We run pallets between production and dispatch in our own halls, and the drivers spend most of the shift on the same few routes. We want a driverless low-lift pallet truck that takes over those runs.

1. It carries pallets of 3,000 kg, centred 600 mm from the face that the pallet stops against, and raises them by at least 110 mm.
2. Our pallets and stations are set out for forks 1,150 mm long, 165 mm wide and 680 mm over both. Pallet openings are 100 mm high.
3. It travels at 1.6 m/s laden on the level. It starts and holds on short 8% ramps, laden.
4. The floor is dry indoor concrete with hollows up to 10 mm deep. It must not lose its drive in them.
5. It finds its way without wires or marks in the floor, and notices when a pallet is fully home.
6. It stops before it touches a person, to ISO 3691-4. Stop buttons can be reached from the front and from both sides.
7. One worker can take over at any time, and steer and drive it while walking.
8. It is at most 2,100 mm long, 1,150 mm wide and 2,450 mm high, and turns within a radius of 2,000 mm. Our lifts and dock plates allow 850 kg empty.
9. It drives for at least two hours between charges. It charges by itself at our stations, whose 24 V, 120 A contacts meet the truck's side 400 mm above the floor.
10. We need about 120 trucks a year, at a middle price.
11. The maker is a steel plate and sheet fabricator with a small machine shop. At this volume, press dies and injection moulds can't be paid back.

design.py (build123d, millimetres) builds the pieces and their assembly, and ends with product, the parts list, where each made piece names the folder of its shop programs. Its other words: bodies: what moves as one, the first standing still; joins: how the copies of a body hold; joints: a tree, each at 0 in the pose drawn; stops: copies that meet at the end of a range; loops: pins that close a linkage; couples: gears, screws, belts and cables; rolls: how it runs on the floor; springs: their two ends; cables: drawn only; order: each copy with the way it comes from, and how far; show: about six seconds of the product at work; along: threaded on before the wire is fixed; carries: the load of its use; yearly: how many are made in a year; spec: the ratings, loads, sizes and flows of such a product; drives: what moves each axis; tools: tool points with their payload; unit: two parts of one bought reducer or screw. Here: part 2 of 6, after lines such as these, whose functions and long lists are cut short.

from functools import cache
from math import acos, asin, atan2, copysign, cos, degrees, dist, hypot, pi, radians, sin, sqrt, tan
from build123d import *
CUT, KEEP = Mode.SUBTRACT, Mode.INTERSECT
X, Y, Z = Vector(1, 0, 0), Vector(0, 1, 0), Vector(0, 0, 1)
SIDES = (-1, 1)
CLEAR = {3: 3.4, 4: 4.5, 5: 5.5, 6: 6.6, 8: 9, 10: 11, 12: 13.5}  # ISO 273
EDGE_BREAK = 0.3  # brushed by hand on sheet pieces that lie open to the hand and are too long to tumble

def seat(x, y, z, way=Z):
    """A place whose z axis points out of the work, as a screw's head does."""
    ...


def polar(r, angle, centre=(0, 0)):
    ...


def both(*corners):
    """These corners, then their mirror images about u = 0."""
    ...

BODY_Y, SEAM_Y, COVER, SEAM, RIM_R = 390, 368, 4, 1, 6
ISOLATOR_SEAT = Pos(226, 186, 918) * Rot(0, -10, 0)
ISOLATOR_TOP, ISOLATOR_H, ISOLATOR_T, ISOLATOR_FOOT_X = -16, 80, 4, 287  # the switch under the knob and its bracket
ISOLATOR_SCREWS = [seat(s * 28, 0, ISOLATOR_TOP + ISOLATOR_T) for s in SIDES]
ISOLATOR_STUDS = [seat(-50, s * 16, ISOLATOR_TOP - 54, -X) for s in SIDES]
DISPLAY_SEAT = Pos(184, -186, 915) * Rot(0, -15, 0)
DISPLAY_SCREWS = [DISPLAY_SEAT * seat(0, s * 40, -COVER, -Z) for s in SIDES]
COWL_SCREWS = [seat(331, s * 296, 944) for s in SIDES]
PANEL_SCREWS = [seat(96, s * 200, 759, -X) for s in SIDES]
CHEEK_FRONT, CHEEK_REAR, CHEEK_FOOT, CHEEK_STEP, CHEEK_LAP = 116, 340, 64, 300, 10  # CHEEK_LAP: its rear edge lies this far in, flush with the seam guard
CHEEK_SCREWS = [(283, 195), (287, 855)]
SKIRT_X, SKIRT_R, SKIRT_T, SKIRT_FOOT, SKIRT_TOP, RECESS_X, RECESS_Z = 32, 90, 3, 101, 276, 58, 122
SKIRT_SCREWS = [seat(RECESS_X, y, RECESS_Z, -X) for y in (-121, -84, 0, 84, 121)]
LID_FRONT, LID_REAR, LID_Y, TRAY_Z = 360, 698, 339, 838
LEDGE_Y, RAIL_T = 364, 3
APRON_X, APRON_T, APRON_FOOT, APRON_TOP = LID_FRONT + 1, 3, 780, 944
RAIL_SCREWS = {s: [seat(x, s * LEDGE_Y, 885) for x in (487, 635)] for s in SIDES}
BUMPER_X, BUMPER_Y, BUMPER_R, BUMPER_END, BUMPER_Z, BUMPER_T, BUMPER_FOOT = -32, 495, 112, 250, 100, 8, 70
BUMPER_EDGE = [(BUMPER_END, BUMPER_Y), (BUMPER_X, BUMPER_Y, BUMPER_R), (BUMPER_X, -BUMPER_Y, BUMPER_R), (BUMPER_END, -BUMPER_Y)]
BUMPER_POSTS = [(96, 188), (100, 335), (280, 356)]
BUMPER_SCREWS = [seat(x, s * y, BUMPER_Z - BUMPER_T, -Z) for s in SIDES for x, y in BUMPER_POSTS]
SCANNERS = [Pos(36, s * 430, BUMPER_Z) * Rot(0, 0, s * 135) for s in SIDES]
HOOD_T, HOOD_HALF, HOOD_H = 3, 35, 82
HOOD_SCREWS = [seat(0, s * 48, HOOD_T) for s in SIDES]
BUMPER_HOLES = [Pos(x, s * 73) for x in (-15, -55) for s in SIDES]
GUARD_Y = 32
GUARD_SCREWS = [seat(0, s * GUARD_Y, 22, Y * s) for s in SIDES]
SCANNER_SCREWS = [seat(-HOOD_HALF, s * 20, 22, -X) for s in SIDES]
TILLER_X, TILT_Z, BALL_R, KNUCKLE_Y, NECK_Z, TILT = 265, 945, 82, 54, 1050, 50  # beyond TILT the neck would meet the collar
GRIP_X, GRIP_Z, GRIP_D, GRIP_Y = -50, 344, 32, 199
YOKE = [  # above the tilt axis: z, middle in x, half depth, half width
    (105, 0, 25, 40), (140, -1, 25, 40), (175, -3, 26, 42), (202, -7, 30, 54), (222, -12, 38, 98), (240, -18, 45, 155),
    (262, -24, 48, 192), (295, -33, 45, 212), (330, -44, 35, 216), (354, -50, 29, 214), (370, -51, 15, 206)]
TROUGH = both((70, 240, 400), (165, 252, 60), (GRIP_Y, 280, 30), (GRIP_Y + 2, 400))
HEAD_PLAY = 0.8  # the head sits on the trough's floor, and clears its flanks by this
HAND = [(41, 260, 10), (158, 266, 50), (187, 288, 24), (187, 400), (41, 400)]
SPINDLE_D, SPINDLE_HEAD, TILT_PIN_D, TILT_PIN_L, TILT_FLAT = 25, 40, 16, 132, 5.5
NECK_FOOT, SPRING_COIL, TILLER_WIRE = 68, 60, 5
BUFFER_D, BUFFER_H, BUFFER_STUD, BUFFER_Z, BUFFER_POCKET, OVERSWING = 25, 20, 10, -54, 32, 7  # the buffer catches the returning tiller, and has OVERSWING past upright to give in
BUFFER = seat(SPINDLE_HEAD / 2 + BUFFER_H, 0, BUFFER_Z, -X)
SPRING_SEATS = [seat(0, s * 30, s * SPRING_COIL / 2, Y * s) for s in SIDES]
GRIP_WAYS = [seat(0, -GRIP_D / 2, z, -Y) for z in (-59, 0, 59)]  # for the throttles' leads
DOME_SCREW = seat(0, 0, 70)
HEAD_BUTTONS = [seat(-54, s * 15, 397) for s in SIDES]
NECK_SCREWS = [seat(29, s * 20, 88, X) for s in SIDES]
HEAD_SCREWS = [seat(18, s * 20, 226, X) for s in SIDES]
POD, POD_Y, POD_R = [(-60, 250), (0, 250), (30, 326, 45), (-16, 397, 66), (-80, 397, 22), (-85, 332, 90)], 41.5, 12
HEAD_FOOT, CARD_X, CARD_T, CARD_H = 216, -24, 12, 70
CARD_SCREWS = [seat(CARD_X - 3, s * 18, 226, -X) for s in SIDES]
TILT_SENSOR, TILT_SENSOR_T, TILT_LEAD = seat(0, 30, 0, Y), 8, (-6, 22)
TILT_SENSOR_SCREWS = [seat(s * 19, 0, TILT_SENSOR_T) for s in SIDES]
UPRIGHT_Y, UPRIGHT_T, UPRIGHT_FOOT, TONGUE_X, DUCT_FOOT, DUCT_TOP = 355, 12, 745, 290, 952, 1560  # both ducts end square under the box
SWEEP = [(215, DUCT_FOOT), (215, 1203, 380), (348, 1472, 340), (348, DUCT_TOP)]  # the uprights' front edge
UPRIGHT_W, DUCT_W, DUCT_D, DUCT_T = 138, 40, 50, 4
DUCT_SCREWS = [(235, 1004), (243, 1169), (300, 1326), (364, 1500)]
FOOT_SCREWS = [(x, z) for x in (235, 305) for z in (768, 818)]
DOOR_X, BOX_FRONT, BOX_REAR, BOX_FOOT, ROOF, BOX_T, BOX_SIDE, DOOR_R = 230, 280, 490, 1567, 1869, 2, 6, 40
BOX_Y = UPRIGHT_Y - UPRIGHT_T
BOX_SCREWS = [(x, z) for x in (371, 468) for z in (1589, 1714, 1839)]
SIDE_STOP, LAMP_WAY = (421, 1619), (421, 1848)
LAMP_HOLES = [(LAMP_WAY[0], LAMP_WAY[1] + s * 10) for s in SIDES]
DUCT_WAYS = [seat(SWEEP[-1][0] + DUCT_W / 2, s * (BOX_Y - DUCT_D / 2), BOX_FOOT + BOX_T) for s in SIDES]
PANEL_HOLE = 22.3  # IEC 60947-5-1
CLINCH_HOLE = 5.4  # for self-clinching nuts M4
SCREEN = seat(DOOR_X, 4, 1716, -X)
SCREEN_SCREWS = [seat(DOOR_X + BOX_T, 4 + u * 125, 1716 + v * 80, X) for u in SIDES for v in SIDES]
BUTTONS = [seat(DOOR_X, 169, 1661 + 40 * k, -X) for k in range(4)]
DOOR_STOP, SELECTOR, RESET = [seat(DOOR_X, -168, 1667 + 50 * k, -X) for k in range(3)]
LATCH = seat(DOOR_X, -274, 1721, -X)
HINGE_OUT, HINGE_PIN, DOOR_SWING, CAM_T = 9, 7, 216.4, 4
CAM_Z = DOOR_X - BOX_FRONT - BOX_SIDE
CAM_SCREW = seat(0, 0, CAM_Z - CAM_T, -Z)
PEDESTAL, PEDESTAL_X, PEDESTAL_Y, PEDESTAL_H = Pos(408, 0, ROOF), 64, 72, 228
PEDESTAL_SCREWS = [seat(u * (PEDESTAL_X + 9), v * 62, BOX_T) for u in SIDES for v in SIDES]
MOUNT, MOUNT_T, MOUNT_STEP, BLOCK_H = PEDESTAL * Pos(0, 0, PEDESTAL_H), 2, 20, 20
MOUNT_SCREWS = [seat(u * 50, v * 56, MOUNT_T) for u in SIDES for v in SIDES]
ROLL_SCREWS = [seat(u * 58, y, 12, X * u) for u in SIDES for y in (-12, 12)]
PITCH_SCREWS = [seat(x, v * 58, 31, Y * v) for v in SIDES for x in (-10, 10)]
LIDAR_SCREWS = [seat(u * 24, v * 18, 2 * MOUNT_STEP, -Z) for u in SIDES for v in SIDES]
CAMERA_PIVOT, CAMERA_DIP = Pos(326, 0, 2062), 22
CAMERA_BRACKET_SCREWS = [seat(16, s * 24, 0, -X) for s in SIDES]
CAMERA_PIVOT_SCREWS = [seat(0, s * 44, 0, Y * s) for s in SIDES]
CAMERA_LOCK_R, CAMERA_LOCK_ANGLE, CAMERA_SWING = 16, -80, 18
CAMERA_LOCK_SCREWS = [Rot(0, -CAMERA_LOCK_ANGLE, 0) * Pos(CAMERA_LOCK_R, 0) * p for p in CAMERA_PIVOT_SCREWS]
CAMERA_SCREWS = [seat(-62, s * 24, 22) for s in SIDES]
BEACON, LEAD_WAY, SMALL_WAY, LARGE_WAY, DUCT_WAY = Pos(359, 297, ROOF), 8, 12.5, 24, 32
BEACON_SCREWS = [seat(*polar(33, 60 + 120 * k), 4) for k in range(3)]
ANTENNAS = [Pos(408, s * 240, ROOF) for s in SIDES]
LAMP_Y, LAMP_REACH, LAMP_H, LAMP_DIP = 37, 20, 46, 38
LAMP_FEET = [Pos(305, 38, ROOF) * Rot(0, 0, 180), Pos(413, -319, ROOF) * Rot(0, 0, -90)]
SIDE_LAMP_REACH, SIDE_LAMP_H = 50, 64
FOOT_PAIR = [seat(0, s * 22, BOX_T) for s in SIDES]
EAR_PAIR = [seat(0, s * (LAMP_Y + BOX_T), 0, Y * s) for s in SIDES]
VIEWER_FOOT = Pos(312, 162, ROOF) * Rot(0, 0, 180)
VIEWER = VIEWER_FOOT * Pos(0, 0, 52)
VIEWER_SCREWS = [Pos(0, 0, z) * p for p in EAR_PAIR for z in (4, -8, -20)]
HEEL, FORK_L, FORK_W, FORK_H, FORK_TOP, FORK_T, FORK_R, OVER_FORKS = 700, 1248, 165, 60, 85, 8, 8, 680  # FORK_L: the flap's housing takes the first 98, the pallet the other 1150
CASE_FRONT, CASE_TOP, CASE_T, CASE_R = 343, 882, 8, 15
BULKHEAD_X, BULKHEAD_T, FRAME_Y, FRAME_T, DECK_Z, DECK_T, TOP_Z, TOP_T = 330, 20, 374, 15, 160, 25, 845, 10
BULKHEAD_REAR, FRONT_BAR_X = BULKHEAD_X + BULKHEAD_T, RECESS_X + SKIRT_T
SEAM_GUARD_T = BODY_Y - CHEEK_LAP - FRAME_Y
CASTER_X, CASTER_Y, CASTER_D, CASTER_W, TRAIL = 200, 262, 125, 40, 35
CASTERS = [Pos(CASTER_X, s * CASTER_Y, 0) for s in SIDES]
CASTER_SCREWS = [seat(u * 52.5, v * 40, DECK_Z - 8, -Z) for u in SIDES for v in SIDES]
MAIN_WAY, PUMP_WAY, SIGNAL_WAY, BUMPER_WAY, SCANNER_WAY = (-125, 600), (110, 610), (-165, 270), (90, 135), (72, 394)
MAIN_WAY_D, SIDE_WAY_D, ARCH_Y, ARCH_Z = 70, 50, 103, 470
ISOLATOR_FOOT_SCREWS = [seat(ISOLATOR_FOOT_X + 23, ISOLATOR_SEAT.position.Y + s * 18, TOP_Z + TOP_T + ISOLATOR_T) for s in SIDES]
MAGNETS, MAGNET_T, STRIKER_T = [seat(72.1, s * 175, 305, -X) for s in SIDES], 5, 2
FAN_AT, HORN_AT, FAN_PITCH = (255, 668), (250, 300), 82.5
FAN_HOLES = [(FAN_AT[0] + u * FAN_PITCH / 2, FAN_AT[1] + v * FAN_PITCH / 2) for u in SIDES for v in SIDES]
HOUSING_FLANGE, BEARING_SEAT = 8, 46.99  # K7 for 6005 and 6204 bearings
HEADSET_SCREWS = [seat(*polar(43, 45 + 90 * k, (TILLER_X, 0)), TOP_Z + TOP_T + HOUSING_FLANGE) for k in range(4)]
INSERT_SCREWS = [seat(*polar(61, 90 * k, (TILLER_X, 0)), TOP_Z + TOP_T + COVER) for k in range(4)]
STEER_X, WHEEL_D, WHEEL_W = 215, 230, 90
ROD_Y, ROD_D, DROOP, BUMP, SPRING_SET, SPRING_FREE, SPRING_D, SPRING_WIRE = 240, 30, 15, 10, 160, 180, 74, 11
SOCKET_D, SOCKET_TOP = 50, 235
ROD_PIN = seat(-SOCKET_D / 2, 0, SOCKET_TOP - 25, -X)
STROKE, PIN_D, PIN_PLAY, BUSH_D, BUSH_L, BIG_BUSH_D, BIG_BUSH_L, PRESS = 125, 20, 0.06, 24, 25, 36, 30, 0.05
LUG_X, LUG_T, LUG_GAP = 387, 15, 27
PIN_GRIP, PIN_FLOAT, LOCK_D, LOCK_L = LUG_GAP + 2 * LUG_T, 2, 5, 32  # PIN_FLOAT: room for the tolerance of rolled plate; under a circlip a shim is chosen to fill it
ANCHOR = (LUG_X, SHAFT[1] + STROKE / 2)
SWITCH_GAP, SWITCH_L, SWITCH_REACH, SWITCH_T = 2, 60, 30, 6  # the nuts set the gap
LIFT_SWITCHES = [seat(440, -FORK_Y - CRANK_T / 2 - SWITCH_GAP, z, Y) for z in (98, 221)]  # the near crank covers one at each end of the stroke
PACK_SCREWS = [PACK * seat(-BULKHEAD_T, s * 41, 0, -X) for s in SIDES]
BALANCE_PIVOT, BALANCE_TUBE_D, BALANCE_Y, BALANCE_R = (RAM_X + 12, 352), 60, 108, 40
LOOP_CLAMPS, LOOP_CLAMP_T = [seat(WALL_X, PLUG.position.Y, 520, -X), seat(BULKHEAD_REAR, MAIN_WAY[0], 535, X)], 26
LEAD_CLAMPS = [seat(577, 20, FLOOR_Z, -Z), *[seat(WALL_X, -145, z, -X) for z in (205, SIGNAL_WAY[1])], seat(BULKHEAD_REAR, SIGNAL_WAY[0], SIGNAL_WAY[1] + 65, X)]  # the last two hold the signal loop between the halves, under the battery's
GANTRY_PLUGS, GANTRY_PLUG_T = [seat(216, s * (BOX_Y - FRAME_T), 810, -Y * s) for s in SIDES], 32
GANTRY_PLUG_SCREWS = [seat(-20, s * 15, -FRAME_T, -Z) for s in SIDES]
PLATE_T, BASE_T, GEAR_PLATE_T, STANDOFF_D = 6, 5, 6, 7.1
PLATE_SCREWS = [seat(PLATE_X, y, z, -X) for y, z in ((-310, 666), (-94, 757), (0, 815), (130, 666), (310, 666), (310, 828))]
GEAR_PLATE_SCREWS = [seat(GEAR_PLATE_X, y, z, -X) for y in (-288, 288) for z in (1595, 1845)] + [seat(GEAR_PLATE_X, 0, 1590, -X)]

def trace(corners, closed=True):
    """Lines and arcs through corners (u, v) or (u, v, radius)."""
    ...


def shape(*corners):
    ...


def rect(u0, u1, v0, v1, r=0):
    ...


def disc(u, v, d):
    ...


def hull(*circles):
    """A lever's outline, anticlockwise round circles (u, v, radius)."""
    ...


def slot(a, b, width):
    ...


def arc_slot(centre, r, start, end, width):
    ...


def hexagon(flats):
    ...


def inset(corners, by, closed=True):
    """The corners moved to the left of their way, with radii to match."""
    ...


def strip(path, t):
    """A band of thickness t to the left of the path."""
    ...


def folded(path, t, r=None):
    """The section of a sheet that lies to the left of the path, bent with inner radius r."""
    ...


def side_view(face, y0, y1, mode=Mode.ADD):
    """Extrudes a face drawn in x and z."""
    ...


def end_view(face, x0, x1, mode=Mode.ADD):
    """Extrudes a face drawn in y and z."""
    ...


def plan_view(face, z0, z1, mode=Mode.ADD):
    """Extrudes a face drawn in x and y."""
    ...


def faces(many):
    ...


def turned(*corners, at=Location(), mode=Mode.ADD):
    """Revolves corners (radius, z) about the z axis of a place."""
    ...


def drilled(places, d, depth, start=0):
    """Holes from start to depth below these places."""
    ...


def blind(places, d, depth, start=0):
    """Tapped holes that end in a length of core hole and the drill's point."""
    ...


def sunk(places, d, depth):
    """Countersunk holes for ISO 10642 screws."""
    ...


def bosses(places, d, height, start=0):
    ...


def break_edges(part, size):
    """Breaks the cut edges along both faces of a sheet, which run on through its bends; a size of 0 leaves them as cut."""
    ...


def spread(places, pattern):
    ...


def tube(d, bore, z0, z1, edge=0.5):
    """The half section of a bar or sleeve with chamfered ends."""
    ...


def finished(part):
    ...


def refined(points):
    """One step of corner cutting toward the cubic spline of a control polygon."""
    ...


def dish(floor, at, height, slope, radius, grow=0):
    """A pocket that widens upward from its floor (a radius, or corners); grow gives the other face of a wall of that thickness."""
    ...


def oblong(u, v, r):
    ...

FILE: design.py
@cache
def rail_form(depth):
    """The far rail: a rounded ridge with a pocket for each screw."""
    if depth < RAIL_T:
        return rail_form(RAIL_T).offset_3d(None, RAIL_T - depth)
    inner, r = LID_Y + SEAM, 9
    with BuildPart() as core:
        end_view(shape(*inset([(inner - 1.6, 850), (BODY_Y + 1.6, 850), (BODY_Y - 0.7, 894), (368, 917), (inner + 2.6, 930)], r)), LID_FRONT - 10, HEEL + 10)
        side_view(shape(*inset([(LID_FRONT - 3.6, 850), (HEEL - 1, 850), (HEEL - 3, 893), (HEEL - 32, 912), (LID_FRONT + 1, 934)], r)), inner - 10, BODY_Y, KEEP)
        plan_view(shape((HEEL - 24, BODY_Y - 4), (HEEL - 4, BODY_Y - 24), (HEEL, BODY_Y)), 840, 940, CUT)
    return core.part.solid().offset_3d(None, r - depth).cut(*[dish(oblong(20, 70, 8), p * Pos(0, 26), 60, 8, 2, depth) for p in RAIL_SCREWS[1]])


@cache
def make_far_rail():
    with BuildPart() as part:
        add(rail_form(0))
        plan_view(rect(0, HEEL, 0, BODY_Y + 5), CASE_TOP, 1000, KEEP)
        add(rail_form(RAIL_T), mode=CUT)
        drilled(RAIL_SCREWS[1], CLEAR[6], RAIL_T)
    return finished(part)


def make_near_rail():
    return mirror(make_far_rail(), Plane.XZ)


# ---------------------------------------------------------------- bumper
def make_bumper_plate(edge=EDGE_BREAK):
    with BuildPart() as part:
        plan_view(shape(*BUMPER_EDGE, (292, -448), (296, -335), (130, -335), (130, 335), (296, 335), (292, 448)), BUMPER_Z - BUMPER_T, BUMPER_Z)
        plan_view(disc(STEER_X, 0, 290), 0, BUMPER_Z, CUT)
        for (x, y), d in (((CASTER_X, CASTER_Y), 210), (SCANNER_WAY, LARGE_WAY), (BUMPER_WAY, 20)):
            plan_view(faces(disc(x, s * y, d) for s in SIDES), 0, BUMPER_Z, CUT)
        drilled(BUMPER_SCREWS, CLEAR[10], BUMPER_T)
        drilled(spread(SCANNERS, HOOD_SCREWS), 5, HOOD_T + BUMPER_T)
        drilled(spread(SCANNERS, BUMPER_HOLES), 4, BUMPER_T)
        break_edges(part, edge)
    return finished(part)


def make_bumper_rim(edge=EDGE_BREAK):
    with BuildPart() as part:
        plan_view(strip(BUMPER_EDGE, 4), BUMPER_FOOT, BUMPER_Z - BUMPER_T)
        break_edges(part, edge)
    return finished(part)


def make_bumper_post():
    with BuildPart() as part:
        turned(*tube(25, CLEAR[10], 0, DECK_Z - BUMPER_Z))
    return finished(part)


def make_safety_edge():
    with BuildPart() as part:
        section = shape((0, BUMPER_FOOT), (24, BUMPER_FOOT, 14), (24, BUMPER_Z, 14), (0, BUMPER_Z))
        sweep(Pos(0, BUMPER_Y) * (Plane.YZ.offset(BUMPER_END) * section), trace(BUMPER_EDGE, closed=False))
    return finished(part)


def make_scanner_hood():
    h = HOOD_HALF
    with BuildPart() as part:
        side_view(folded([(h, HOOD_H), (-h, HOOD_H), (-h, 0), (h, 0)], HOOD_T), -h, h)
        plan_view(rect(-20, 20, -57, 57, 3), 0, HOOD_T)
        end_view(rect(-22, 22, 42, 70, 4), -h, 0, CUT)
        drilled(HOOD_SCREWS, CLEAR[5], HOOD_T)
        drilled(SCANNER_SCREWS, CLEAR[4], HOOD_T)
        drilled([seat(-h, 0, 22, -X)], 18, HOOD_T)  # passes an M12 plug
    return finished(part)


def make_scanner_guard():
    h = HOOD_HALF - 1
    with BuildPart() as part:
        plan_view(folded([(8 - h, -GUARD_Y), (h, -GUARD_Y), (h, GUARD_Y), (8 - h, GUARD_Y)], 2), HOOD_T, 36)
        end_view(rect(-9, 9, 0, 14, 2), h - 3, h + 1, CUT)
        drilled(GUARD_SCREWS, CLEAR[4], 2)
    return finished(part)


def make_scanner():
    back = HOOD_T - HOOD_HALF
    with BuildPart() as part:
        plan_view(rect(back, back + 60, -30, 30, 6), HOOD_T + 3, 38)
        turned((0, 38), (24, 38), (24, 42), (21, 42), (22.5, 76, 2), (0, 76), at=Pos(back + 30, 0))
        bosses([Pos(back + 30 + u * 24, v * 24, 38) for u in SIDES for v in SIDES], 5, 1.5)
        drilled([*SCANNER_SCREWS, *GUARD_SCREWS], 4, 12)
    return finished(part)


# ---------------------------------------------------------------- tiller, about its tilt axis
def squircle(z, x, half_x, half_y, n=3.2):
    turns = [radians(15 * k) for k in range(24)]
    reach = [(abs(cos(t)) ** n + abs(sin(t)) ** n) ** (-1 / n) for t in turns]
    points = [Vector(x + half_x * r * cos(t), half_y * r * sin(t), z) for t, r in zip(turns, reach)]
    return Wire([Edge.make_spline(points, periodic=True, parameters=list(range(25)))])


@cache
def yoke_form():
    return Solid.make_loft([squircle(*row) for row in zip(*[refined(column) for column in zip(*YOKE)])])


def handle_front():
    """All that lies ahead of the line on which the handle is widest: the parting of the yoke."""
    line = [(x, z) for z, x in zip(*[refined(column) for column in list(zip(*YOKE))[:2]])]
    return Solid.extrude(Plane.XZ.offset(300) * shape((0, 0), *line, (line[-1][0], 500), (-300, 500), (-300, 0)), Y * 600)


def knuckle_cores():
    """The slot for the spindle, whose ends stop the tilt, with the buffer's pocket, the socket for the yoke, and its screw holes."""
    half = SPINDLE_HEAD / 2
    stop = [polar(reach, 270 - TILT, polar(half, 180 - TILT)) for reach in (28, 120)]
    back = [polar(120, 270 + OVERSWING, polar(half, OVERSWING)), (half, half * tan(radians(OVERSWING / 2)))]
    with BuildPart() as below:
        side_view(shape(*back, (half, 34, 14), (stop[0][0], 34, 18), *stop, (stop[1][0], back[0][1])), -half - 0.5, half + 0.5)
        end_view(slot((0, BUFFER_Z), (0, -100), BUFFER_POCKET), half, half + BUFFER_H)
    with BuildPart() as above:
        plan_view(rect(-22, 21, -34.5, 34.5, 8), NECK_FOOT - SEAM, 140)
        plan_view(disc(-6, 0, 24), 34, NECK_FOOT - SEAM)
    with BuildPart() as rear:
        bosses(NECK_SCREWS, 10, 60)
        bosses(NECK_SCREWS, CLEAR[5], 0, -8)
    return below.part, above.part, rear.part


def knuckle_casting():
    with BuildPart() as part:
        with Locations(Rot(90, 0, 0)):
            Sphere(BALL_R)
        add(Solid.make_loft([Pos(0, 0, z) * trace(oblong(u, v, r)) for z, u, v, r in ((40, 128, 104, 44), (62, 92, 98, 28), (82, 64, 88, 15), (NECK_Z - TILT_Z - SEAM / 2, 58, 86, 13))]))
        side_view(rect(-100, 100, -100, 120), -KNUCKLE_Y, KNUCKLE_Y, KEEP)
        add(list(knuckle_cores()), mode=CUT)
        for s in SIDES:
            turned((0, 30), (50, 30, 4), (52, KNUCKLE_Y), (0, KNUCKLE_Y), at=seat(0, 0, 0, Y * s), mode=CUT)
            side_view(faces([arc_slot((0, 0), 37, -25, 25, 18), arc_slot((0, 0), 42, 66, 100, 8)]), *sorted((s * 4, s * 31)), CUT)
    return finished(part)


def make_knuckle():
    with BuildPart() as part:
        add(knuckle_casting())
        side_view(disc(0, 0, TILT_PIN_D + 0.1), -KNUCKLE_Y, KNUCKLE_Y, CUT)
        drilled(SPRING_SEATS, TILLER_WIRE + 0.2, 12)
        drilled(spread([TILT_SENSOR], TILT_SENSOR_SCREWS), 3, 20)
        drilled([TILT_SENSOR * Pos(TILT_LEAD[0], -TILT_LEAD[1])], 4, 12)
        blind([BUFFER], 6, BUFFER_STUD + 1)
    return finished(part)


def make_tiller_buffer():
    with BuildPart() as part:
        turned((0, -BUFFER_STUD), (3, -BUFFER_STUD), (3, 0), (BUFFER_D / 2, 0), (BUFFER_D / 2, BUFFER_H, 2), (0, BUFFER_H))
    return finished(part)


def make_dome():
    """The cap on each end of the tilt pin; its z axis is the pin's."""
    foot, top = KNUCKLE_Y + 1, 74
    crown = [(60, foot), (55, 62, 10), (33, top, 40), (0, top)]
    with BuildPart() as part:
        turned((0, foot), *crown)
        turned((15, foot), (51, foot), (49, 58), (33, 67.5, 20), (15.4, 68), mode=CUT)
        extrude(Plane.XY.offset(foot) * slot((0, 10), (0, SPRING_COIL / 2), 14), 13.5, taper=-1)
        with Locations(*[Pos(*polar(43, 36 * k), top + 0.5) for k in range(10)]):
            Sphere(8, mode=CUT)
        plan_view(disc(0, 0, TILT_PIN_D + 0.3) - rect(TILT_FLAT + 0.1, 10, -10, 10), foot, TILT_PIN_L / 2, CUT)
        plan_view(disc(0, SPRING_COIL / 2, TILLER_WIRE + 0.3), foot, 66, CUT)
        drilled([DOME_SCREW], 12, 0, -10)
        drilled([DOME_SCREW], CLEAR[6], 10)
    return finished(part)


def yoke_core():
    with BuildPart() as part:
        plan_view(shape(*oblong(22, 52, 6)), NECK_FOOT - 10, 190)
        add(Solid.make_loft([Pos(x, 0, z) * trace(oblong(u, v, 6)) for z, x, u, v in ((190, 0, 22, 52), (214, -8, 40, 70), (420, -8, 40, 70))], ruled=True))
    return finished(part)


def yoke_casting():
    with BuildPart() as part:
        add(yoke_form())
        end_view(shape(*both(TROUGH[0], *inset(TROUGH, -HEAD_PLAY)[1:4])), -150, 100, CUT)
        plan_view(shape(*oblong(42, 68, 8)), NECK_FOOT, YOKE[0][0])
        add(yoke_core(), mode=CUT)
        drilled(HEAD_SCREWS, 10, 0, -30)
        drilled(HEAD_SCREWS, CLEAR[5], 6.5)
    return finished(part)


def make_yoke():
    with BuildPart() as part:
        add(yoke_casting())
        drilled(NECK_SCREWS, 5, 19)
    return finished(part)


def head_cores():
    """The bore for the grip from each side; from below, the room for the card and the hollows of the middle and of both arms."""
    foot = HEAD_FOOT - 60
    with BuildPart() as hollow:
        plan_view(rect(-56, 0, -130, 130), foot, HEAD_FOOT - 8)
        plan_view(rect(CARD_X, 0, -31, 31, 3), foot, 350)
        plan_view(rect(CARD_X, CARD_X + 13, -28, 28, 3), foot, 372)
        plan_view(rect(-56, CARD_X - 7, -36, 36, 6), foot, GRIP_Z - 22)
        for s in SIDES:
            plan_view(shape(*[(x, s * y, 8) for x, y in ((-56, 46), (0, 46), (0, 130), (-48, 130))][::s]), foot, HAND[0][1] - 4)
    return [*[seat(GRIP_X, 0, GRIP_Z, Y * s) * Solid.make_cylinder((GRIP_D + 0.3) / 2, 250) for s in SIDES], hollow.part]


def head_room():
    """The room for the switches, open behind the belly switch."""
    with BuildPart() as part:
        end_view(rect(-30, 30, 363, 378, 4), -78, -19)
        end_view(rect(-8, 8, 352, 364), -78, -44)
        end_view(rect(-38, 38, 342, 394), -130, -77)
    return finished(part)


def head_casting():
    pod = Solid.extrude(Plane.XZ.offset(-POD_Y) * shape(*POD), Y * -2 * POD_Y)
    with BuildPart() as part:
        add(yoke_form())
        end_view(shape(*TROUGH), -150, 100, KEEP)
        for s in SIDES:
            end_view(shape(*[(s * c[0], *c[1:]) for c in HAND]), -150, 100, CUT)
        end_view(rect(-45, 45, 290, 400), -150, 100, CUT)
        add(pod.fillet(POD_R, [e for e in pod.edges() if e.bounding_box().size.Y < 1 and e.center().Z > POD[0][1] + 1]))
        for s in SIDES:
            turned((0, 184), (20, 184, 2), (20, 190), (0, 190), at=seat(GRIP_X, 0, GRIP_Z, Y * s))
        plan_view(rect(CARD_X - 3, 12, -34.5, 34.5, 6), HEAD_FOOT, 252)
        add([*head_cores(), head_room()], mode=CUT)
    return finished(part)


def make_tiller_head():
    with BuildPart() as part:
        add(head_casting())
        drilled(HEAD_BUTTONS, 22, 20, -10)
        drilled(HEAD_SCREWS, 5, 19)
        sunk(CARD_SCREWS, 3, 3)
    return finished(part)


def make_tiller_card():
    with BuildPart() as part:
        end_view(rect(-27, 27, HEAD_FOOT + 2, HEAD_FOOT + 2 + CARD_H, 3), CARD_X, CARD_X + CARD_T)
        drilled(CARD_SCREWS, 3, 10)
    return finished(part)


def make_tilt_sensor():
    with BuildPart() as part:
        turned((12.1, 0), (26, 0), (26, TILT_SENSOR_T, 1), (12.1, TILT_SENSOR_T), (12.1, 5.1), (13.6, 5.1), (13.6, 2.9), (12.1, 2.9))
        drilled(TILT_SENSOR_SCREWS, CLEAR[3], TILT_SENSOR_T)
    return finished(part)


def make_tilt_sensor_hub():
    bore = TILT_PIN_D / 2 + 0.05
    with BuildPart() as part:
        turned((bore, 0.5), (12, 0.5), (12, 3), (13.5, 3), (13.5, 5), (12, 5), (12, TILT_SENSOR_T + 3), (bore, TILT_SENSOR_T + 3))
    return finished(part)


@cache
def make_belly_switch():
    with BuildPart() as part:
        side_view(shape((-77, 342), (-77, 394), (-120, 394, 16), (-112, 342, 22)), -38, 38)
        fillet([e for e in part.edges() if e.bounding_box().size.Y < 1 and e.center().X < -78], 8)
        end_view(rect(-29.8, 29.8, 363.2, 377.8, 4) - rect(-28.3, 28.3, 364.7, 376.3, 2.5), -77, -58)  # its stem
        for p in HEAD_BUTTONS:  # barbs that catch under the buttons
            y = p.position.Y
            side_view(shape((-64.4, 377.8), (-58, 377.8), (-64.4, 378.6)), y - 3, y + 3)
            plan_view(faces(rect(-76, -58, y + v - 0.5, y + v + 0.5) for v in (-3.5, 3.5)), 375, 380, CUT)
    return finished(part)


def throttle(s):
    """A thumb throttle, clamped round the grip; collar and lever are drawn as one."""
    with BuildPart() as part:
        side_view(shape((-30, -34, 18), (14, -30, 20), (26, 6, 10), (44, 30, 6), (-2, 27, 30), (-34, 38, 6), (-40, 4, 30)), *sorted((s * 42, s * 76)))
        side_view(hull((0, 0, 23), (-12, -26, 9)), *sorted((s * 76, s * 96)))
        side_view(disc(0, 0, GRIP_D), -100, 100, CUT)
    return finished(part)


def make_grip():
    with BuildPart() as part:
        turned(*tube(GRIP_D, GRIP_D - 4, -GRIP_Y, GRIP_Y, 0))
        drilled(GRIP_WAYS, LEAD_WAY, 4)
    return finished(part)


def make_near_throttle():
    return throttle(-1)


def make_far_throttle():
    return throttle(1)


def make_head_button():
    with BuildPart() as part:
        turned((0, -14), (11, -14), (11, 1, 1.5), (0, 2))
    return finished(part)


# ---------------------------------------------------------------- gantry
def upright(s, edge):
    """The plate on side s, with its countersinks outside."""
    def outside(points):
        return [seat(x, s * UPRIGHT_Y, z, Y * s) for x, z in points]

    (x0, _), (_, knee, r), (x1, neck, _), _ = SWEEP
    back = x0 + UPRIGHT_W
    with BuildPart() as part:
        side_view(shape(*SWEEP[:3], (x1, ROOF), (x1 + 144, ROOF), (x1 + 144, neck - 8, r), (back, knee, r), (back, UPRIGHT_FOOT), (x0, UPRIGHT_FOOT),
                        (x0, 880), (TONGUE_X, 900, 10), (TONGUE_X, DUCT_FOOT, 3)), *sorted((s * BOX_Y, s * UPRIGHT_Y)))
        for a, b, c in (((277, 1102), (281, 1178), (303, 1246)), ((353, 1340), (398, 1418), (416, 1475))):
            side_view(slot(a, b, 42) + slot(b, c, 42), -UPRIGHT_Y, UPRIGHT_Y, CUT)
        drilled(outside([SIDE_STOP]), 68, UPRIGHT_T)
        break_edges(part, edge)
        sunk(outside(BOX_SCREWS), 6, UPRIGHT_T)
        sunk(outside(DUCT_SCREWS), 4, UPRIGHT_T)
        drilled(outside(FOOT_SCREWS), CLEAR[12], UPRIGHT_T)
        drilled(outside([*LAMP_HOLES, CHEEK_SCREWS[1]]), 6, UPRIGHT_T)
        if s > 0:
            drilled(outside([LAMP_WAY]), LEAD_WAY, UPRIGHT_T)
    return finished(part)


def make_near_upright(edge=EDGE_BREAK):
    return upright(-1, edge)


def make_far_upright(edge=EDGE_BREAK):
    return upright(1, edge)


def make_duct():
    with BuildPart() as part:
        side_view(strip(SWEEP[::-1], DUCT_W), -DUCT_D / 2, DUCT_D / 2)
        side_view(strip(inset(SWEEP[::-1], DUCT_T, closed=False), DUCT_W - 2 * DUCT_T), DUCT_T - DUCT_D / 2, DUCT_D / 2 - DUCT_T, CUT)
        drilled([seat(x, DUCT_D / 2, z, Y) for x, z in DUCT_SCREWS], 4, DUCT_D)
    return finished(part)


def roof_holes():
    return [*spread([PEDESTAL], PEDESTAL_SCREWS), *spread([BEACON], BEACON_SCREWS), *spread([*LAMP_FEET, VIEWER_FOOT], FOOT_PAIR)]


def make_box_shell(edge=EDGE_BREAK):
    with BuildPart() as part:
        side_view(folded([(BOX_FRONT, BOX_FOOT), (BOX_REAR, BOX_FOOT), (BOX_REAR, ROOF), (BOX_FRONT, ROOF)], BOX_T), BOX_SIDE - BOX_Y, BOX_Y - BOX_SIDE)
        break_edges(part, edge)
        drilled(roof_holes(), CLINCH_HOLE, 10)
        drilled([PEDESTAL * Pos(-10, 0)], 50, BOX_T)
        drilled([*ANTENNAS, BEACON, *LAMP_FEET, VIEWER_FOOT], SMALL_WAY, BOX_T)
        drilled(DUCT_WAYS, DUCT_WAY, BOX_T)
        drilled(GEAR_PLATE_SCREWS, STANDOFF_D, 20)
    return finished(part)


def box_side(edge, *ways):
    with BuildPart() as part:
        side_view(rect(BOX_FRONT, BOX_REAR, BOX_FOOT, ROOF), 0, BOX_SIDE)
        break_edges(part, edge)
        drilled([seat(x, 0, z, -Y) for x, z in BOX_SCREWS], 6, BOX_SIDE)
        drilled([seat(SIDE_STOP[0], 0, SIDE_STOP[1], -Y)], PANEL_HOLE, BOX_SIDE)
        for x, z in ways:
            drilled([seat(x, 0, z, -Y)], CLEAR[LEAD_WAY], BOX_SIDE)
    return finished(part)


def make_latch_side(edge=EDGE_BREAK):
    return box_side(edge)


def make_hinge_side(edge=EDGE_BREAK):
    return box_side(edge, LAMP_WAY)


def make_keeper():  # the latch's cam turns in behind it
    y, z = BOX_SIDE - BOX_Y, LATCH.position.Z
    with BuildPart() as part:
        end_view(shape((y, z - 12), (y + 34, z - 12, 6), (y + 34, z + 12, 6), (y, z + 12)), BOX_FRONT, BOX_FRONT + BOX_SIDE)
    return finished(part)


def door_path():
    return [(BOX_FRONT - SEAM, BOX_Y), (DOOR_X, BOX_Y, DOOR_R), (DOOR_X, -BOX_Y, DOOR_R), (BOX_FRONT - SEAM, -BOX_Y)]

def make_door(edge=EDGE_BREAK):
    with BuildPart() as part:
        plan_view(strip(door_path(), BOX_T), BOX_FOOT + BOX_T, ROOF - BOX_T)
        break_edges(part, edge)
        extrude(SCREEN * shape(*oblong(236, 146, 3)), -BOX_T, mode=CUT)
        drilled([*BUTTONS, RESET, SELECTOR, DOOR_STOP, LATCH], PANEL_HOLE, BOX_T)
        drilled(SCREEN_SCREWS, CLEAR[4], BOX_T)
    return finished(part)


def make_door_cap(edge=EDGE_BREAK):
    with BuildPart() as part:
        plan_view(shape(*door_path()), 0, BOX_T)
        break_edges(part, edge)
    return finished(part)


def make_pedestal():
    x, y = PEDESTAL_X, PEDESTAL_Y - BOX_T
    with BuildPart() as part:
        side_view(folded([(x, PEDESTAL_H), (-x, PEDESTAL_H), (-x, BOX_T), (-x - 16, BOX_T)], BOX_T), -y, y)
        drilled(PEDESTAL_SCREWS, CLEAR[4], BOX_T)
        drilled([Pos(0, 0, PEDESTAL_H) * p for p in MOUNT_SCREWS], CLINCH_HOLE, 2 * BOX_T)
        drilled([Pos(0, 0, PEDESTAL_H)], LARGE_WAY, BOX_T)
        bracket = PEDESTAL.inverse() * CAMERA_PIVOT
        drilled(spread([bracket], CAMERA_BRACKET_SCREWS), CLINCH_HOLE, 2 * BOX_T)
        drilled([bracket * seat(16, 0, 0, -X)], SMALL_WAY, 2 * BOX_T)
    return finished(part)


def make_pedestal_back():
    x, y = PEDESTAL_X, PEDESTAL_Y - BOX_T
    with BuildPart() as part:
        side_view(folded([(x + 16, BOX_T), (x, BOX_T), (x, PEDESTAL_H - BOX_T)], BOX_T), -y, y)
        drilled(PEDESTAL_SCREWS, CLEAR[4], BOX_T)
    return finished(part)


def make_pedestal_side():
    with BuildPart() as part:
        side_view(rect(-PEDESTAL_X, PEDESTAL_X, 0, PEDESTAL_H), 0, BOX_T)
    return finished(part)


def make_mount_base():
    """The lidar is levelled by a degree each way in the play of the screws: in roll on this plate, in pitch on the middle one."""
    with BuildPart() as part:
        side_view(folded([(-58, 19), (-58, 0), (58, 0), (58, 19)], MOUNT_T), -22, 22)
        plan_view(rect(-50, 50, -30, 30), 0, MOUNT_T)
        for s in SIDES:
            plan_view(rect(-60, 60, *sorted((s * 26, s * 66)), 3), 0, MOUNT_T)
        drilled(MOUNT_SCREWS, CLEAR[4], MOUNT_T)
        drilled(ROLL_SCREWS, CLEAR[4], MOUNT_T)
        drilled([Pos(0, 0, MOUNT_T)], LARGE_WAY, MOUNT_T)
    return finished(part)


def mount_deck(z):
    plan_view(rect(-60, 60, -60, 60, 30), z, z + MOUNT_T)
    drilled([Pos(0, 0, z + MOUNT_T)], LARGE_WAY, MOUNT_T)


def make_mount_middle():
    z = MOUNT_STEP
    with BuildPart() as part:
        mount_deck(z + 1)
        for s in SIDES:
            plan_view(faces([rect(*sorted((s * 48, s * 70)), -25, 25), rect(-23, 23, *sorted((s * 48, s * 70)))]), z, z + 5, CUT)
        side_view(folded([(56, 5), (56, z + 3), (-56, z + 3), (-56, 5)], MOUNT_T), -22, 22)
        end_view(folded([(-56, 38), (-56, z + 1), (56, z + 1), (56, 38)], MOUNT_T), -20, 20)
        drilled([Pos(0, 0, z + 5)], LARGE_WAY, 5)
        drilled([*ROLL_SCREWS, *PITCH_SCREWS], CLINCH_HOLE, 2 * MOUNT_T)
    return finished(part)


def make_mount_top():
    z = 2 * MOUNT_STEP
    with BuildPart() as part:
        mount_deck(z)
        for s in SIDES:
            plan_view(rect(-23, 23, *sorted((s * 50, s * 70))), z, z + 5, CUT)
        end_view(folded([(58, 25), (58, z + MOUNT_T), (-58, z + MOUNT_T), (-58, 25)], MOUNT_T), -20, 20)
        drilled([Pos(0, 0, z + 5)], LARGE_WAY, 5)
        plan_view(faces(arc_slot((0, 0), 43, 90 * k - 12, 90 * k + 12, CLEAR[4]) for k in range(4)), z, z + MOUNT_T, CUT)
        drilled(PITCH_SCREWS, CLEAR[4], MOUNT_T)
        drilled(LIDAR_SCREWS, CLEAR[3], MOUNT_T)
    return finished(part)


def make_lidar_block():
    z = 2 * MOUNT_STEP + MOUNT_T
    with BuildPart() as part:
        plan_view(shape(*oblong(74, 74, 5)), z, z + BLOCK_H)
        drilled([Pos(0, 0, z + BLOCK_H)], LARGE_WAY + 1, BLOCK_H)
        drilled(LIDAR_SCREWS, CLEAR[3], MOUNT_T + BLOCK_H)
    return finished(part)


def make_lidar():
    z = 2 * MOUNT_STEP + MOUNT_T + BLOCK_H
    with BuildPart() as part:
        end_view(shape(*both((32.5, z), (32.5, z + 20, 6), (24, z + 29, 6))), -32.5, 32.5)
        for s in SIDES:
            plan_view(faces(rect(7 * k - 1.7, 7 * k + 1.7, *sorted((s * 25, s * 34))) for k in range(-4, 5)), z + 7, z + 30, CUT)
        plan_view(faces(Pos(u * 31, v * 31) * shape(*oblong(12, 12, 3)) for u in SIDES for v in SIDES), z + 3, z + 30, CUT)
        bosses([Pos(u * 29, v * 29, z + 3) for u in SIDES for v in SIDES], 5.5, 3)  # the heads of its case's screws
        turned((0, z + 28), (25, z + 28), (25, z + 34), (22, z + 37), (0, z + 37))
        drilled(LIDAR_SCREWS, 3, MOUNT_T + BLOCK_H + 6)
    return finished(part)


def make_lidar_dome():
    z = 2 * MOUNT_STEP + MOUNT_T + BLOCK_H + 37
    with BuildPart() as part:
        turned((0, z), (21, z), (21, z + 24, 20), (0, z + 24))
    return finished(part)


def make_camera_bracket():
    with BuildPart() as part:
        plan_view(folded([(-12, -42), (18, -42), (18, 42), (-12, 42)], BOX_T), -26, 14)
        side_view(shape((20, -26), (20, 14), (-10, 14, 8), (-10, -18, 12), (2, -26)), -50, 50, KEEP)
        drilled(CAMERA_BRACKET_SCREWS, CLEAR[4], BOX_T)
        drilled([seat(16, 0, 0, -X)], SMALL_WAY, BOX_T)
        drilled(CAMERA_PIVOT_SCREWS + CAMERA_LOCK_SCREWS, CLINCH_HOLE, 2 * BOX_T)
    return finished(part)


def make_camera_hood():
    with BuildPart() as part:
        end_view(folded([(44, -26), (44, 22), (-44, 22), (-44, -26)], BOX_T), -30, 14)
        side_view(shape((-30, 24), (-30, 10), (-8, -26, 9), (6, -24, 6), (14, 8), (14, 24)), -50, 50, KEEP)
        plan_view(rect(-82, -20, -37, 37, 4), 20, 22)
        drilled(CAMERA_SCREWS, CLEAR[4], BOX_T)
        drilled(CAMERA_PIVOT_SCREWS, CLEAR[4], BOX_T)
        side_view(arc_slot((0, 0), CAMERA_LOCK_R, *[CAMERA_LOCK_ANGLE - CAMERA_DIP + s * CAMERA_SWING for s in SIDES], CLEAR[4]), -50, 50, CUT)
    return finished(part)


def make_depth_camera():
    with BuildPart() as part:
        end_view(rect(-45, 45, -4, 20, 4), -84, -44)
        end_view(rect(-41, 41, -1, 17, 3), -84, -83, CUT)
        bosses([seat(-83, y, 8, -X) for y in (-28, 0, 28)], 11, 1)
        drilled(CAMERA_SCREWS, 4, 12)
    return finished(part)


def ear_bracket(ear, screws, width):
    """A U on the roof, whose ears carry a lamp or a camera."""
    y = LAMP_Y + BOX_T
    with BuildPart() as part:
        end_view(folded([(-y, 80), (-y, 0), (y, 0), (y, 80)], BOX_T), -width, 60)
        side_view(shape(*ear), -50, 50, KEEP)
        drilled(FOOT_PAIR, CLEAR[4], BOX_T)
        drilled([Pos(0, 0, BOX_T)], SMALL_WAY, BOX_T)
        drilled(screws, CLEAR[5], BOX_T)
    return finished(part)


def make_lamp_bracket():
    return ear_bracket([(-12, 0), (12, 0), (12, 26, 6), (32, 36, 8), (32, 57, 9), (-12, 57, 5)], spread([Pos(LAMP_REACH, 0, LAMP_H)], EAR_PAIR), 12)


def make_viewer_bracket():
    return ear_bracket([(-18, 0), (18, 0), (18, 20), (12, 72, 6), (-12, 72, 6), (-18, 20)], spread([VIEWER_FOOT.inverse() * VIEWER], VIEWER_SCREWS), 18)


def make_side_lamp_bracket():
    y = LAMP_Y + BOX_T
    with BuildPart() as part:
        plan_view(folded([(80, y), (0, y), (0, -y), (80, -y)], BOX_T), -20, 90)
        side_view(shape((0, -20), (12, -20), (66, 58, 12), (46, 82, 12), (12, 20), (0, 20)), -50, 50, KEEP)
        drilled([seat(BOX_T, 0, s * 10, X) for s in SIDES], CLEAR[6], BOX_T)
        drilled([seat(BOX_T, 0, 0, X)], CLEAR[LEAD_WAY], BOX_T)
        drilled(spread([Pos(SIDE_LAMP_REACH, 0, SIDE_LAMP_H)], EAR_PAIR), CLEAR[5], BOX_T)
    return finished(part)


def lamp_section(x, half_y, half_z, corner):
    return Plane.YZ.offset(x) * trace(both((half_y - corner, -half_z), (half_y, corner - half_z), (half_y, half_z - corner), (half_y - corner, half_z)))


def make_lamp():
    with BuildPart() as part:
        add(Solid.make_loft([lamp_section(*s) for s in ((-30, 26, 17, 8), (-10, LAMP_Y, 25, 12), (10, LAMP_Y, 25, 12), (32, 36, 19, 11))], ruled=True))
        drilled(EAR_PAIR, 5, 14)
    return finished(part)


def make_lamp_lens():
    with BuildPart() as part:
        end_view(rect(-32, 32, -15, 15, 12), 32, 33.5)
    return finished(part)


def make_viewer():
    with BuildPart() as part:
        end_view(rect(-LAMP_Y, LAMP_Y, -26, 24, 4), -26, 34)
        side_view(shape((-10, 24), (34, 20), (46, 19), (46, 22), (20, 28, 40), (-10, 27)), 1 - LAMP_Y, LAMP_Y - 1)
        bosses([seat(34, 0, -2, X)], 16, 3)
        bosses([seat(34, u * 17, v * 9 - 2, X) for u in SIDES for v in SIDES], 8, 2)
        drilled(VIEWER_SCREWS, 5, 14)
    return finished(part)


def make_beacon():
    with BuildPart() as part:
        turned((0, 0), (41, 0), (41, 4), (23, 4), (23, 20), (25, 22), (25, 46), (0, 46))
        drilled(BEACON_SCREWS, CLEAR[4], 4)
    return finished(part)


def make_beacon_lens():
    with BuildPart() as part:
        turned((0, 46), (25, 46), (25, 80, 5), (0, 80))
    return finished(part)


def make_antenna():
    with BuildPart() as part:
        turned((0, -12), (6, -12), (6, 0), (8, 0), (8, 9), (7, 9), (7, 40), (9.5, 44), (8, 166, 5), (0, 166))
        for z in (20, 30, 37):  # the rings of its knuckle
            turned(*tube(16, 12.4, z, z + 1, 0), mode=CUT)
    return finished(part)


# ---------------------------------------------------------------- controls; a nut draws each down on its panel; buttons and switches are drawn without their travel
def operator(*head):
    with BuildPart() as part:
        turned((0, -32), (11, -32), (11, 0), *head)
    return finished(part)


def make_button():
    return operator((13, 0), (12, 2.5), (9, 2.5), (8.5, 1.5), (0, 1.5))


def make_reset_button():
    return operator((15, 0), (14, 11), (12, 11), (12, 16, 2), (0, 16))


def make_stop_button():
    return operator((15, 0), (15, 10), (11, 12), (11, 18), (20, 20), (20, 30, 4), (0, 32))


def make_isolator_knob():
    with BuildPart() as part:
        turned((0, ISOLATOR_TOP - 12), (4, ISOLATOR_TOP - 12), (4, ISOLATOR_TOP), (8, ISOLATOR_TOP), (8, 0), (16, 0), (16, 5), (8, 7), (8, 14), (23, 17), (25, 25, 4), (0, 29))
    return finished(part)


def make_isolator():
    with BuildPart() as part:
        plan_view(shape(*oblong(76, 64, 6)), ISOLATOR_TOP - ISOLATOR_H, ISOLATOR_TOP)
        bosses(ISOLATOR_STUDS, 16, 0, -12)
        drilled([Pos(0, 0, ISOLATOR_TOP)], 8, 14)
        drilled(ISOLATOR_SCREWS, 5, ISOLATOR_T + 10)
    return finished(part)


def make_isolator_bracket():  # the top plate takes the blow on the knob
    front, rear = [(ISOLATOR_SEAT * Pos(x, 0, ISOLATOR_TOP)).position for x in (-38, 38)]
    knee = rear + (rear - front) * ((ISOLATOR_FOOT_X - rear.X) / (rear.X - front.X))
    with BuildPart() as part:
        side_view(folded([(front.X, front.Z), (knee.X, knee.Z), (knee.X, TOP_Z + TOP_T), (knee.X + 36, TOP_Z + TOP_T)], ISOLATOR_T), front.Y - 30, front.Y + 30)
        drilled([ISOLATOR_SEAT], 20, -ISOLATOR_TOP)
        drilled(spread([ISOLATOR_SEAT], ISOLATOR_SCREWS), CLEAR[5], ISOLATOR_T)
        drilled(ISOLATOR_FOOT_SCREWS, CLEAR[6], ISOLATOR_T)
    return finished(part)


def make_selector():
    with BuildPart() as part:
        add(operator((15, 0), (14, 11), (0, 11)))
        plan_view(shape(*oblong(7, 28, 3)), 11, 24)
    return finished(part)


def make_key_switch():
    with BuildPart() as part:
        add(operator((16, 0), (15, 7), (9, 7), (9, 11), (0, 11)))
        plan_view(shape(*oblong(10, 2, 0)), 5, 11, CUT)
    return finished(part)


def make_pilot_lamp():
    with BuildPart() as part:
        turned((0, -24), (6, -24), (6, 0), (9, 0), (8, 4), (5, 4), (5, 7, 2.5), (0, 7))
    return finished(part)


def make_latch():
    with BuildPart() as part:
        add(operator((13, 0), (13, 2), (0, 2)))
        plan_view(slot((0, -54), (0, 54), 34), 0, 5)
        plan_view(slot((0, 44), (0, 56), 16), 5, 9)
        drilled([Pos(0, 0, 5)], 12.1, 40)
        plan_view(shape((-1.5, -1.5), (9, -1.5), (9, 4), (4, 9), (-1.5, 9)), -10, -2, CUT)  # a quarter turn for the handle's lug
    return finished(part)


def make_latch_handle():
    with BuildPart() as part:
        plan_view(slot((0, -52), (0, 25), 20), 5.1, 11)
        plan_view(disc(0, 0, 12), CAM_Z + CAM_T, 6)
        plan_view(rect(0, 8, -1.5, 1.5), -9.9, -2.1)
        plan_view(shape(*oblong(8, 8, 0)), CAM_Z, CAM_Z + CAM_T)
        drilled([CAM_SCREW], 5, CAM_T + 9)
    return finished(part)


def make_latch_cam():
    with BuildPart() as part:
        end_view(shape((-9, CAM_Z - CAM_T), (9, CAM_Z - CAM_T), (9, CAM_Z - 2), (4, CAM_Z), (-4, CAM_Z), (-9, CAM_Z - 2)), -45, 0)
        plan_view(disc(0, 0, 18), CAM_Z - CAM_T, CAM_Z + CAM_T - 0.5)
        plan_view(shape(*oblong(8.1, 8.1, 0)), CAM_Z, 0, CUT)
        drilled([CAM_SCREW], CLEAR[5], CAM_T)
    return finished(part)


def make_stop_ring():
    with BuildPart() as part:
        turned(*tube(60, PANEL_HOLE, -2, 0, 0))
    return finished(part)


def make_panel_nut():
    with BuildPart() as part:
        plan_view(hexagon(27), 0, 5)
        drilled([Pos(0, 0, 5)], 22, 5)
    return finished(part)


def make_screen():
    with BuildPart() as part:
        plan_view(shape(*oblong(266, 177, 12)), 0, 7)
        plan_view(shape(*oblong(234, 144, 3)), -34, 0)
        plan_view(shape(*oblong(223, 137, 0)), 6, 7, CUT)
        drilled([SCREEN.inverse() * p for p in SCREEN_SCREWS], 4, BOX_T + 5.5)
    return finished(part)


def make_screen_glass():
    with BuildPart() as part:
        plan_view(shape(*oblong(220, 134, 0)), 6, 7)
    return finished(part)


def make_display():
    with BuildPart() as part:
        plan_view(shape(*oblong(54, 104, 8)), 0, 10)
        plan_view(rect(-18, 14, -24, 32, 2), 9, 10, CUT)
        plan_view(faces(disc(x, -38, 8) for x in (-14, 0, 14)), 10, 11)
        drilled([DISPLAY_SEAT.inverse() * p for p in DISPLAY_SCREWS], 4, COVER + 7.5)
    return finished(part)


def hinge_half(s):
    """The barrel of a lift-off hinge, with the foot by which it is welded on."""
    with BuildPart() as part:
        plan_view(disc(0, 0, 12) + shape((0, 0), (s * 4, -HINGE_OUT), (s * 12, -HINGE_OUT), (s * 5, 0)), *sorted((0, -s * 40)))
    return finished(part)


def make_hinge_pin():
    with BuildPart() as part:
        add(hinge_half(1))
        turned(*tube(HINGE_PIN - 0.1, 0, -1, 18))
    return finished(part)


def make_hinge_socket():
    with BuildPart() as part:
        add(hinge_half(-1))
        drilled([seat(0, 0, 0, -Z)], HINGE_PIN, 20)
    return finished(part)


# ---------------------------------------------------------------- drive frame
def make_bulkhead(edge=EDGE_BREAK):
    with BuildPart() as part:
        end_view(shape(*both((ARCH_Y, ARCH_Z, 10), (ARCH_Y, 60, 8), (FRAME_Y, 60, 8), (FRAME_Y, UPRIGHT_FOOT - 5, 8), (BOX_Y - 1, UPRIGHT_FOOT - 5), (BOX_Y - 1, TOP_Z))), BULKHEAD_X, BULKHEAD_REAR)
        break_edges(part, edge)
        end_view(faces(disc(*p, d) for p, d in ((MAIN_WAY, MAIN_WAY_D), (PUMP_WAY, SIDE_WAY_D), (SIGNAL_WAY, SIDE_WAY_D))), BULKHEAD_X, BULKHEAD_REAR, CUT)
        drilled(PLATE_SCREWS, 8, PLATE_T + BULKHEAD_T)
        drilled(PACK_SCREWS, CLEAR[10], BULKHEAD_T)
        drilled([LOOP_CLAMPS[1], LEAD_CLAMPS[3]], 6, BULKHEAD_T)
    return finished(part)


def make_seam_guard(edge=EDGE_BREAK):
    """Carries the cheek's face on behind the battery box's side, which slides over it: the seam has no gap that could open to a finger."""
    front, rear, neck = CHEEK_REAR + SEAM, CASE_FRONT + 29, APRON_X - 2
    with BuildPart() as part:
        side_view(shape((front, CHEEK_FOOT + 4), (rear, CHEEK_FOOT + 4, 6), (rear, APRON_FOOT - 20, 6), (neck, APRON_FOOT - 7, 6), (neck, CASE_TOP - 18, 6), (neck - 8, CASE_TOP + 22, 4), (front, CASE_TOP + 22)),
                  -SEAM_GUARD_T / 2, SEAM_GUARD_T / 2)
        break_edges(part, edge)
    return finished(part)


def make_frame_side():
    def outside(points):
        return [seat(x, FRAME_T, z, Y) for x, z in points]

    with BuildPart() as part:
        side_view(shape((130, DECK_Z + DECK_T), (BULKHEAD_X, DECK_Z + DECK_T), (BULKHEAD_X, TOP_Z), (170, TOP_Z), (130, 600, 300)), 0, FRAME_T)
        side_view(faces([disc(*FAN_AT, 84), rect(185, 312, 342, 570, 15)]), 0, FRAME_T, CUT)
        drilled(outside(FOOT_SCREWS), 12, FRAME_T)
        drilled(outside(FAN_HOLES), 4, FRAME_T)
        drilled(outside([CHEEK_SCREWS[0], HORN_AT]), 6, FRAME_T)
        drilled(outside([(p.position.X, p.position.Z) for p in spread(GANTRY_PLUGS[:1], GANTRY_PLUG_SCREWS)]), CLEAR[5], FRAME_T)
    return finished(part)


def make_deck():
    """Carries a caster and a guide pedestal; its origin is in its middle plane."""
    h = DECK_T / 2
    with BuildPart() as part:
        plan_view(shape((FRONT_BAR_X, 152, 5), (BULKHEAD_X, 152), (BULKHEAD_X, FRAME_Y), (FRONT_BAR_X, FRAME_Y, 62)), -h, h)
        drilled([seat(p.position.X, p.position.Y, h) for p in spread(CASTERS[1:], CASTER_SCREWS)], 8, DECK_T)
        drilled([seat(x, y, h) for x, y in BUMPER_POSTS], 10, DECK_T)
        drilled([seat(STEER_X, ROD_Y, h)], SOCKET_D + 0.3, DECK_T)
    return finished(part)


def make_front_bar():
    with BuildPart() as part:
        end_view(rect(-270, 270, SKIRT_FOOT + 3, DECK_Z), FRONT_BAR_X, FRONT_BAR_X + FRAME_T)
        drilled(SKIRT_SCREWS, 8, SKIRT_T + FRAME_T)
    return finished(part)


def make_top_plate():
    with BuildPart() as part:
        plan_view(rect(170, BULKHEAD_REAR, 1 - BOX_Y, BOX_Y - 1, 3), TOP_Z, TOP_Z + TOP_T)
        plan_view(faces([disc(TILLER_X, 0, 72.5), *[rect(150, 285, *sorted((s * 130, s * 318)), 15) for s in SIDES]]), TOP_Z, TOP_Z + TOP_T, CUT)
        drilled(HEADSET_SCREWS, 6, HOUSING_FLANGE + TOP_T)
        drilled(INSERT_SCREWS, 5, COVER + TOP_T)
        drilled(COWL_SCREWS, 6, 100)
        drilled(ISOLATOR_FOOT_SCREWS, 6, ISOLATOR_T + TOP_T)
    return finished(part)


def make_panel_bracket():
    face = PANEL_SCREWS[1].position
    with BuildPart() as part:
        plan_view(folded([(205, BOX_Y - FRAME_T), (152, BOX_Y - FRAME_T), (face.X + COVER, 232), (face.X + COVER, 184)], PLATE_T), -15, 15)
        drilled([seat(face.X, face.Y, 0, -X)], 6, COVER + PLATE_T)
    return finished(part)


def make_magnet_post():
    x, _, z = MAGNETS[0].position
    with BuildPart() as part:
        end_view(shape((-20, DECK_Z + DECK_T), (20, DECK_Z + DECK_T), (13, z + 13, 5), (-13, z + 13, 5)), x, x + PLATE_T)
    return finished(part)


def make_guide_pedestal():
    with BuildPart() as part:
        turned(*tube(SOCKET_D, 0, DECK_Z, SOCKET_TOP))
        turned((0, DECK_Z), (ROD_D / 2, DECK_Z), (ROD_D / 2, SOCKET_TOP - 0.5), (ROD_D / 2 + 0.5, SOCKET_TOP), (0, SOCKET_TOP), mode=CUT)
        drilled([ROD_PIN], 8, SOCKET_D)
    return finished(part)


def make_pivot_lug():
    reach = BULKHEAD_REAR - LUG_X
    with BuildPart() as part:
        side_view(shape((reach, -42), (-14, -24, 20), (26, -24, 21), (26, 24, 21), (-14, 24, 20), (reach, 42)), -LUG_T / 2, LUG_T / 2)
        side_view(disc(0, 0, PIN_D), -LUG_T, LUG_T, CUT)
        plan_view(disc(0, 0, LOCK_D), -30, 30, CUT)
    return finished(part)


def make_balance_lug():
    x, z = BALANCE_PIVOT
    with BuildPart() as part:
        side_view(shape((BULKHEAD_REAR, z - 70), (x - 14, z - 28, 20), (x + 30, z - 28, 25), (x + 30, z + 28, 25), (x - 14, z + 28, 20), (BULKHEAD_REAR, z + 50)), -LUG_T / 2, LUG_T / 2)
        side_view(disc(x, z, ROD_D), -LUG_T, LUG_T, CUT)
        plan_view(disc(x, 0, LOCK_D), z - 30, z + 30, CUT)
    return finished(part)


def make_switch_plate():
    (x, y, low), (_, _, high) = [p.position for p in LIFT_SWITCHES]
    y -= SWITCH_REACH + SWITCH_T
    with BuildPart() as part:
        side_view(shape((BULKHEAD_REAR, 120), (x - 15, low - 20, 10), (x + 20, low - 20, 10), (x + 20, high + 20, 10), (x - 15, high + 20, 10), (BULKHEAD_REAR, 220)), y, y + SWITCH_T)
        side_view(disc(*ANCHOR, 36), y, y + SWITCH_T, CUT)  # the anchor pin goes in through this
        drilled(LIFT_SWITCHES, SMALL_WAY, SWITCH_L)
    return finished(part)
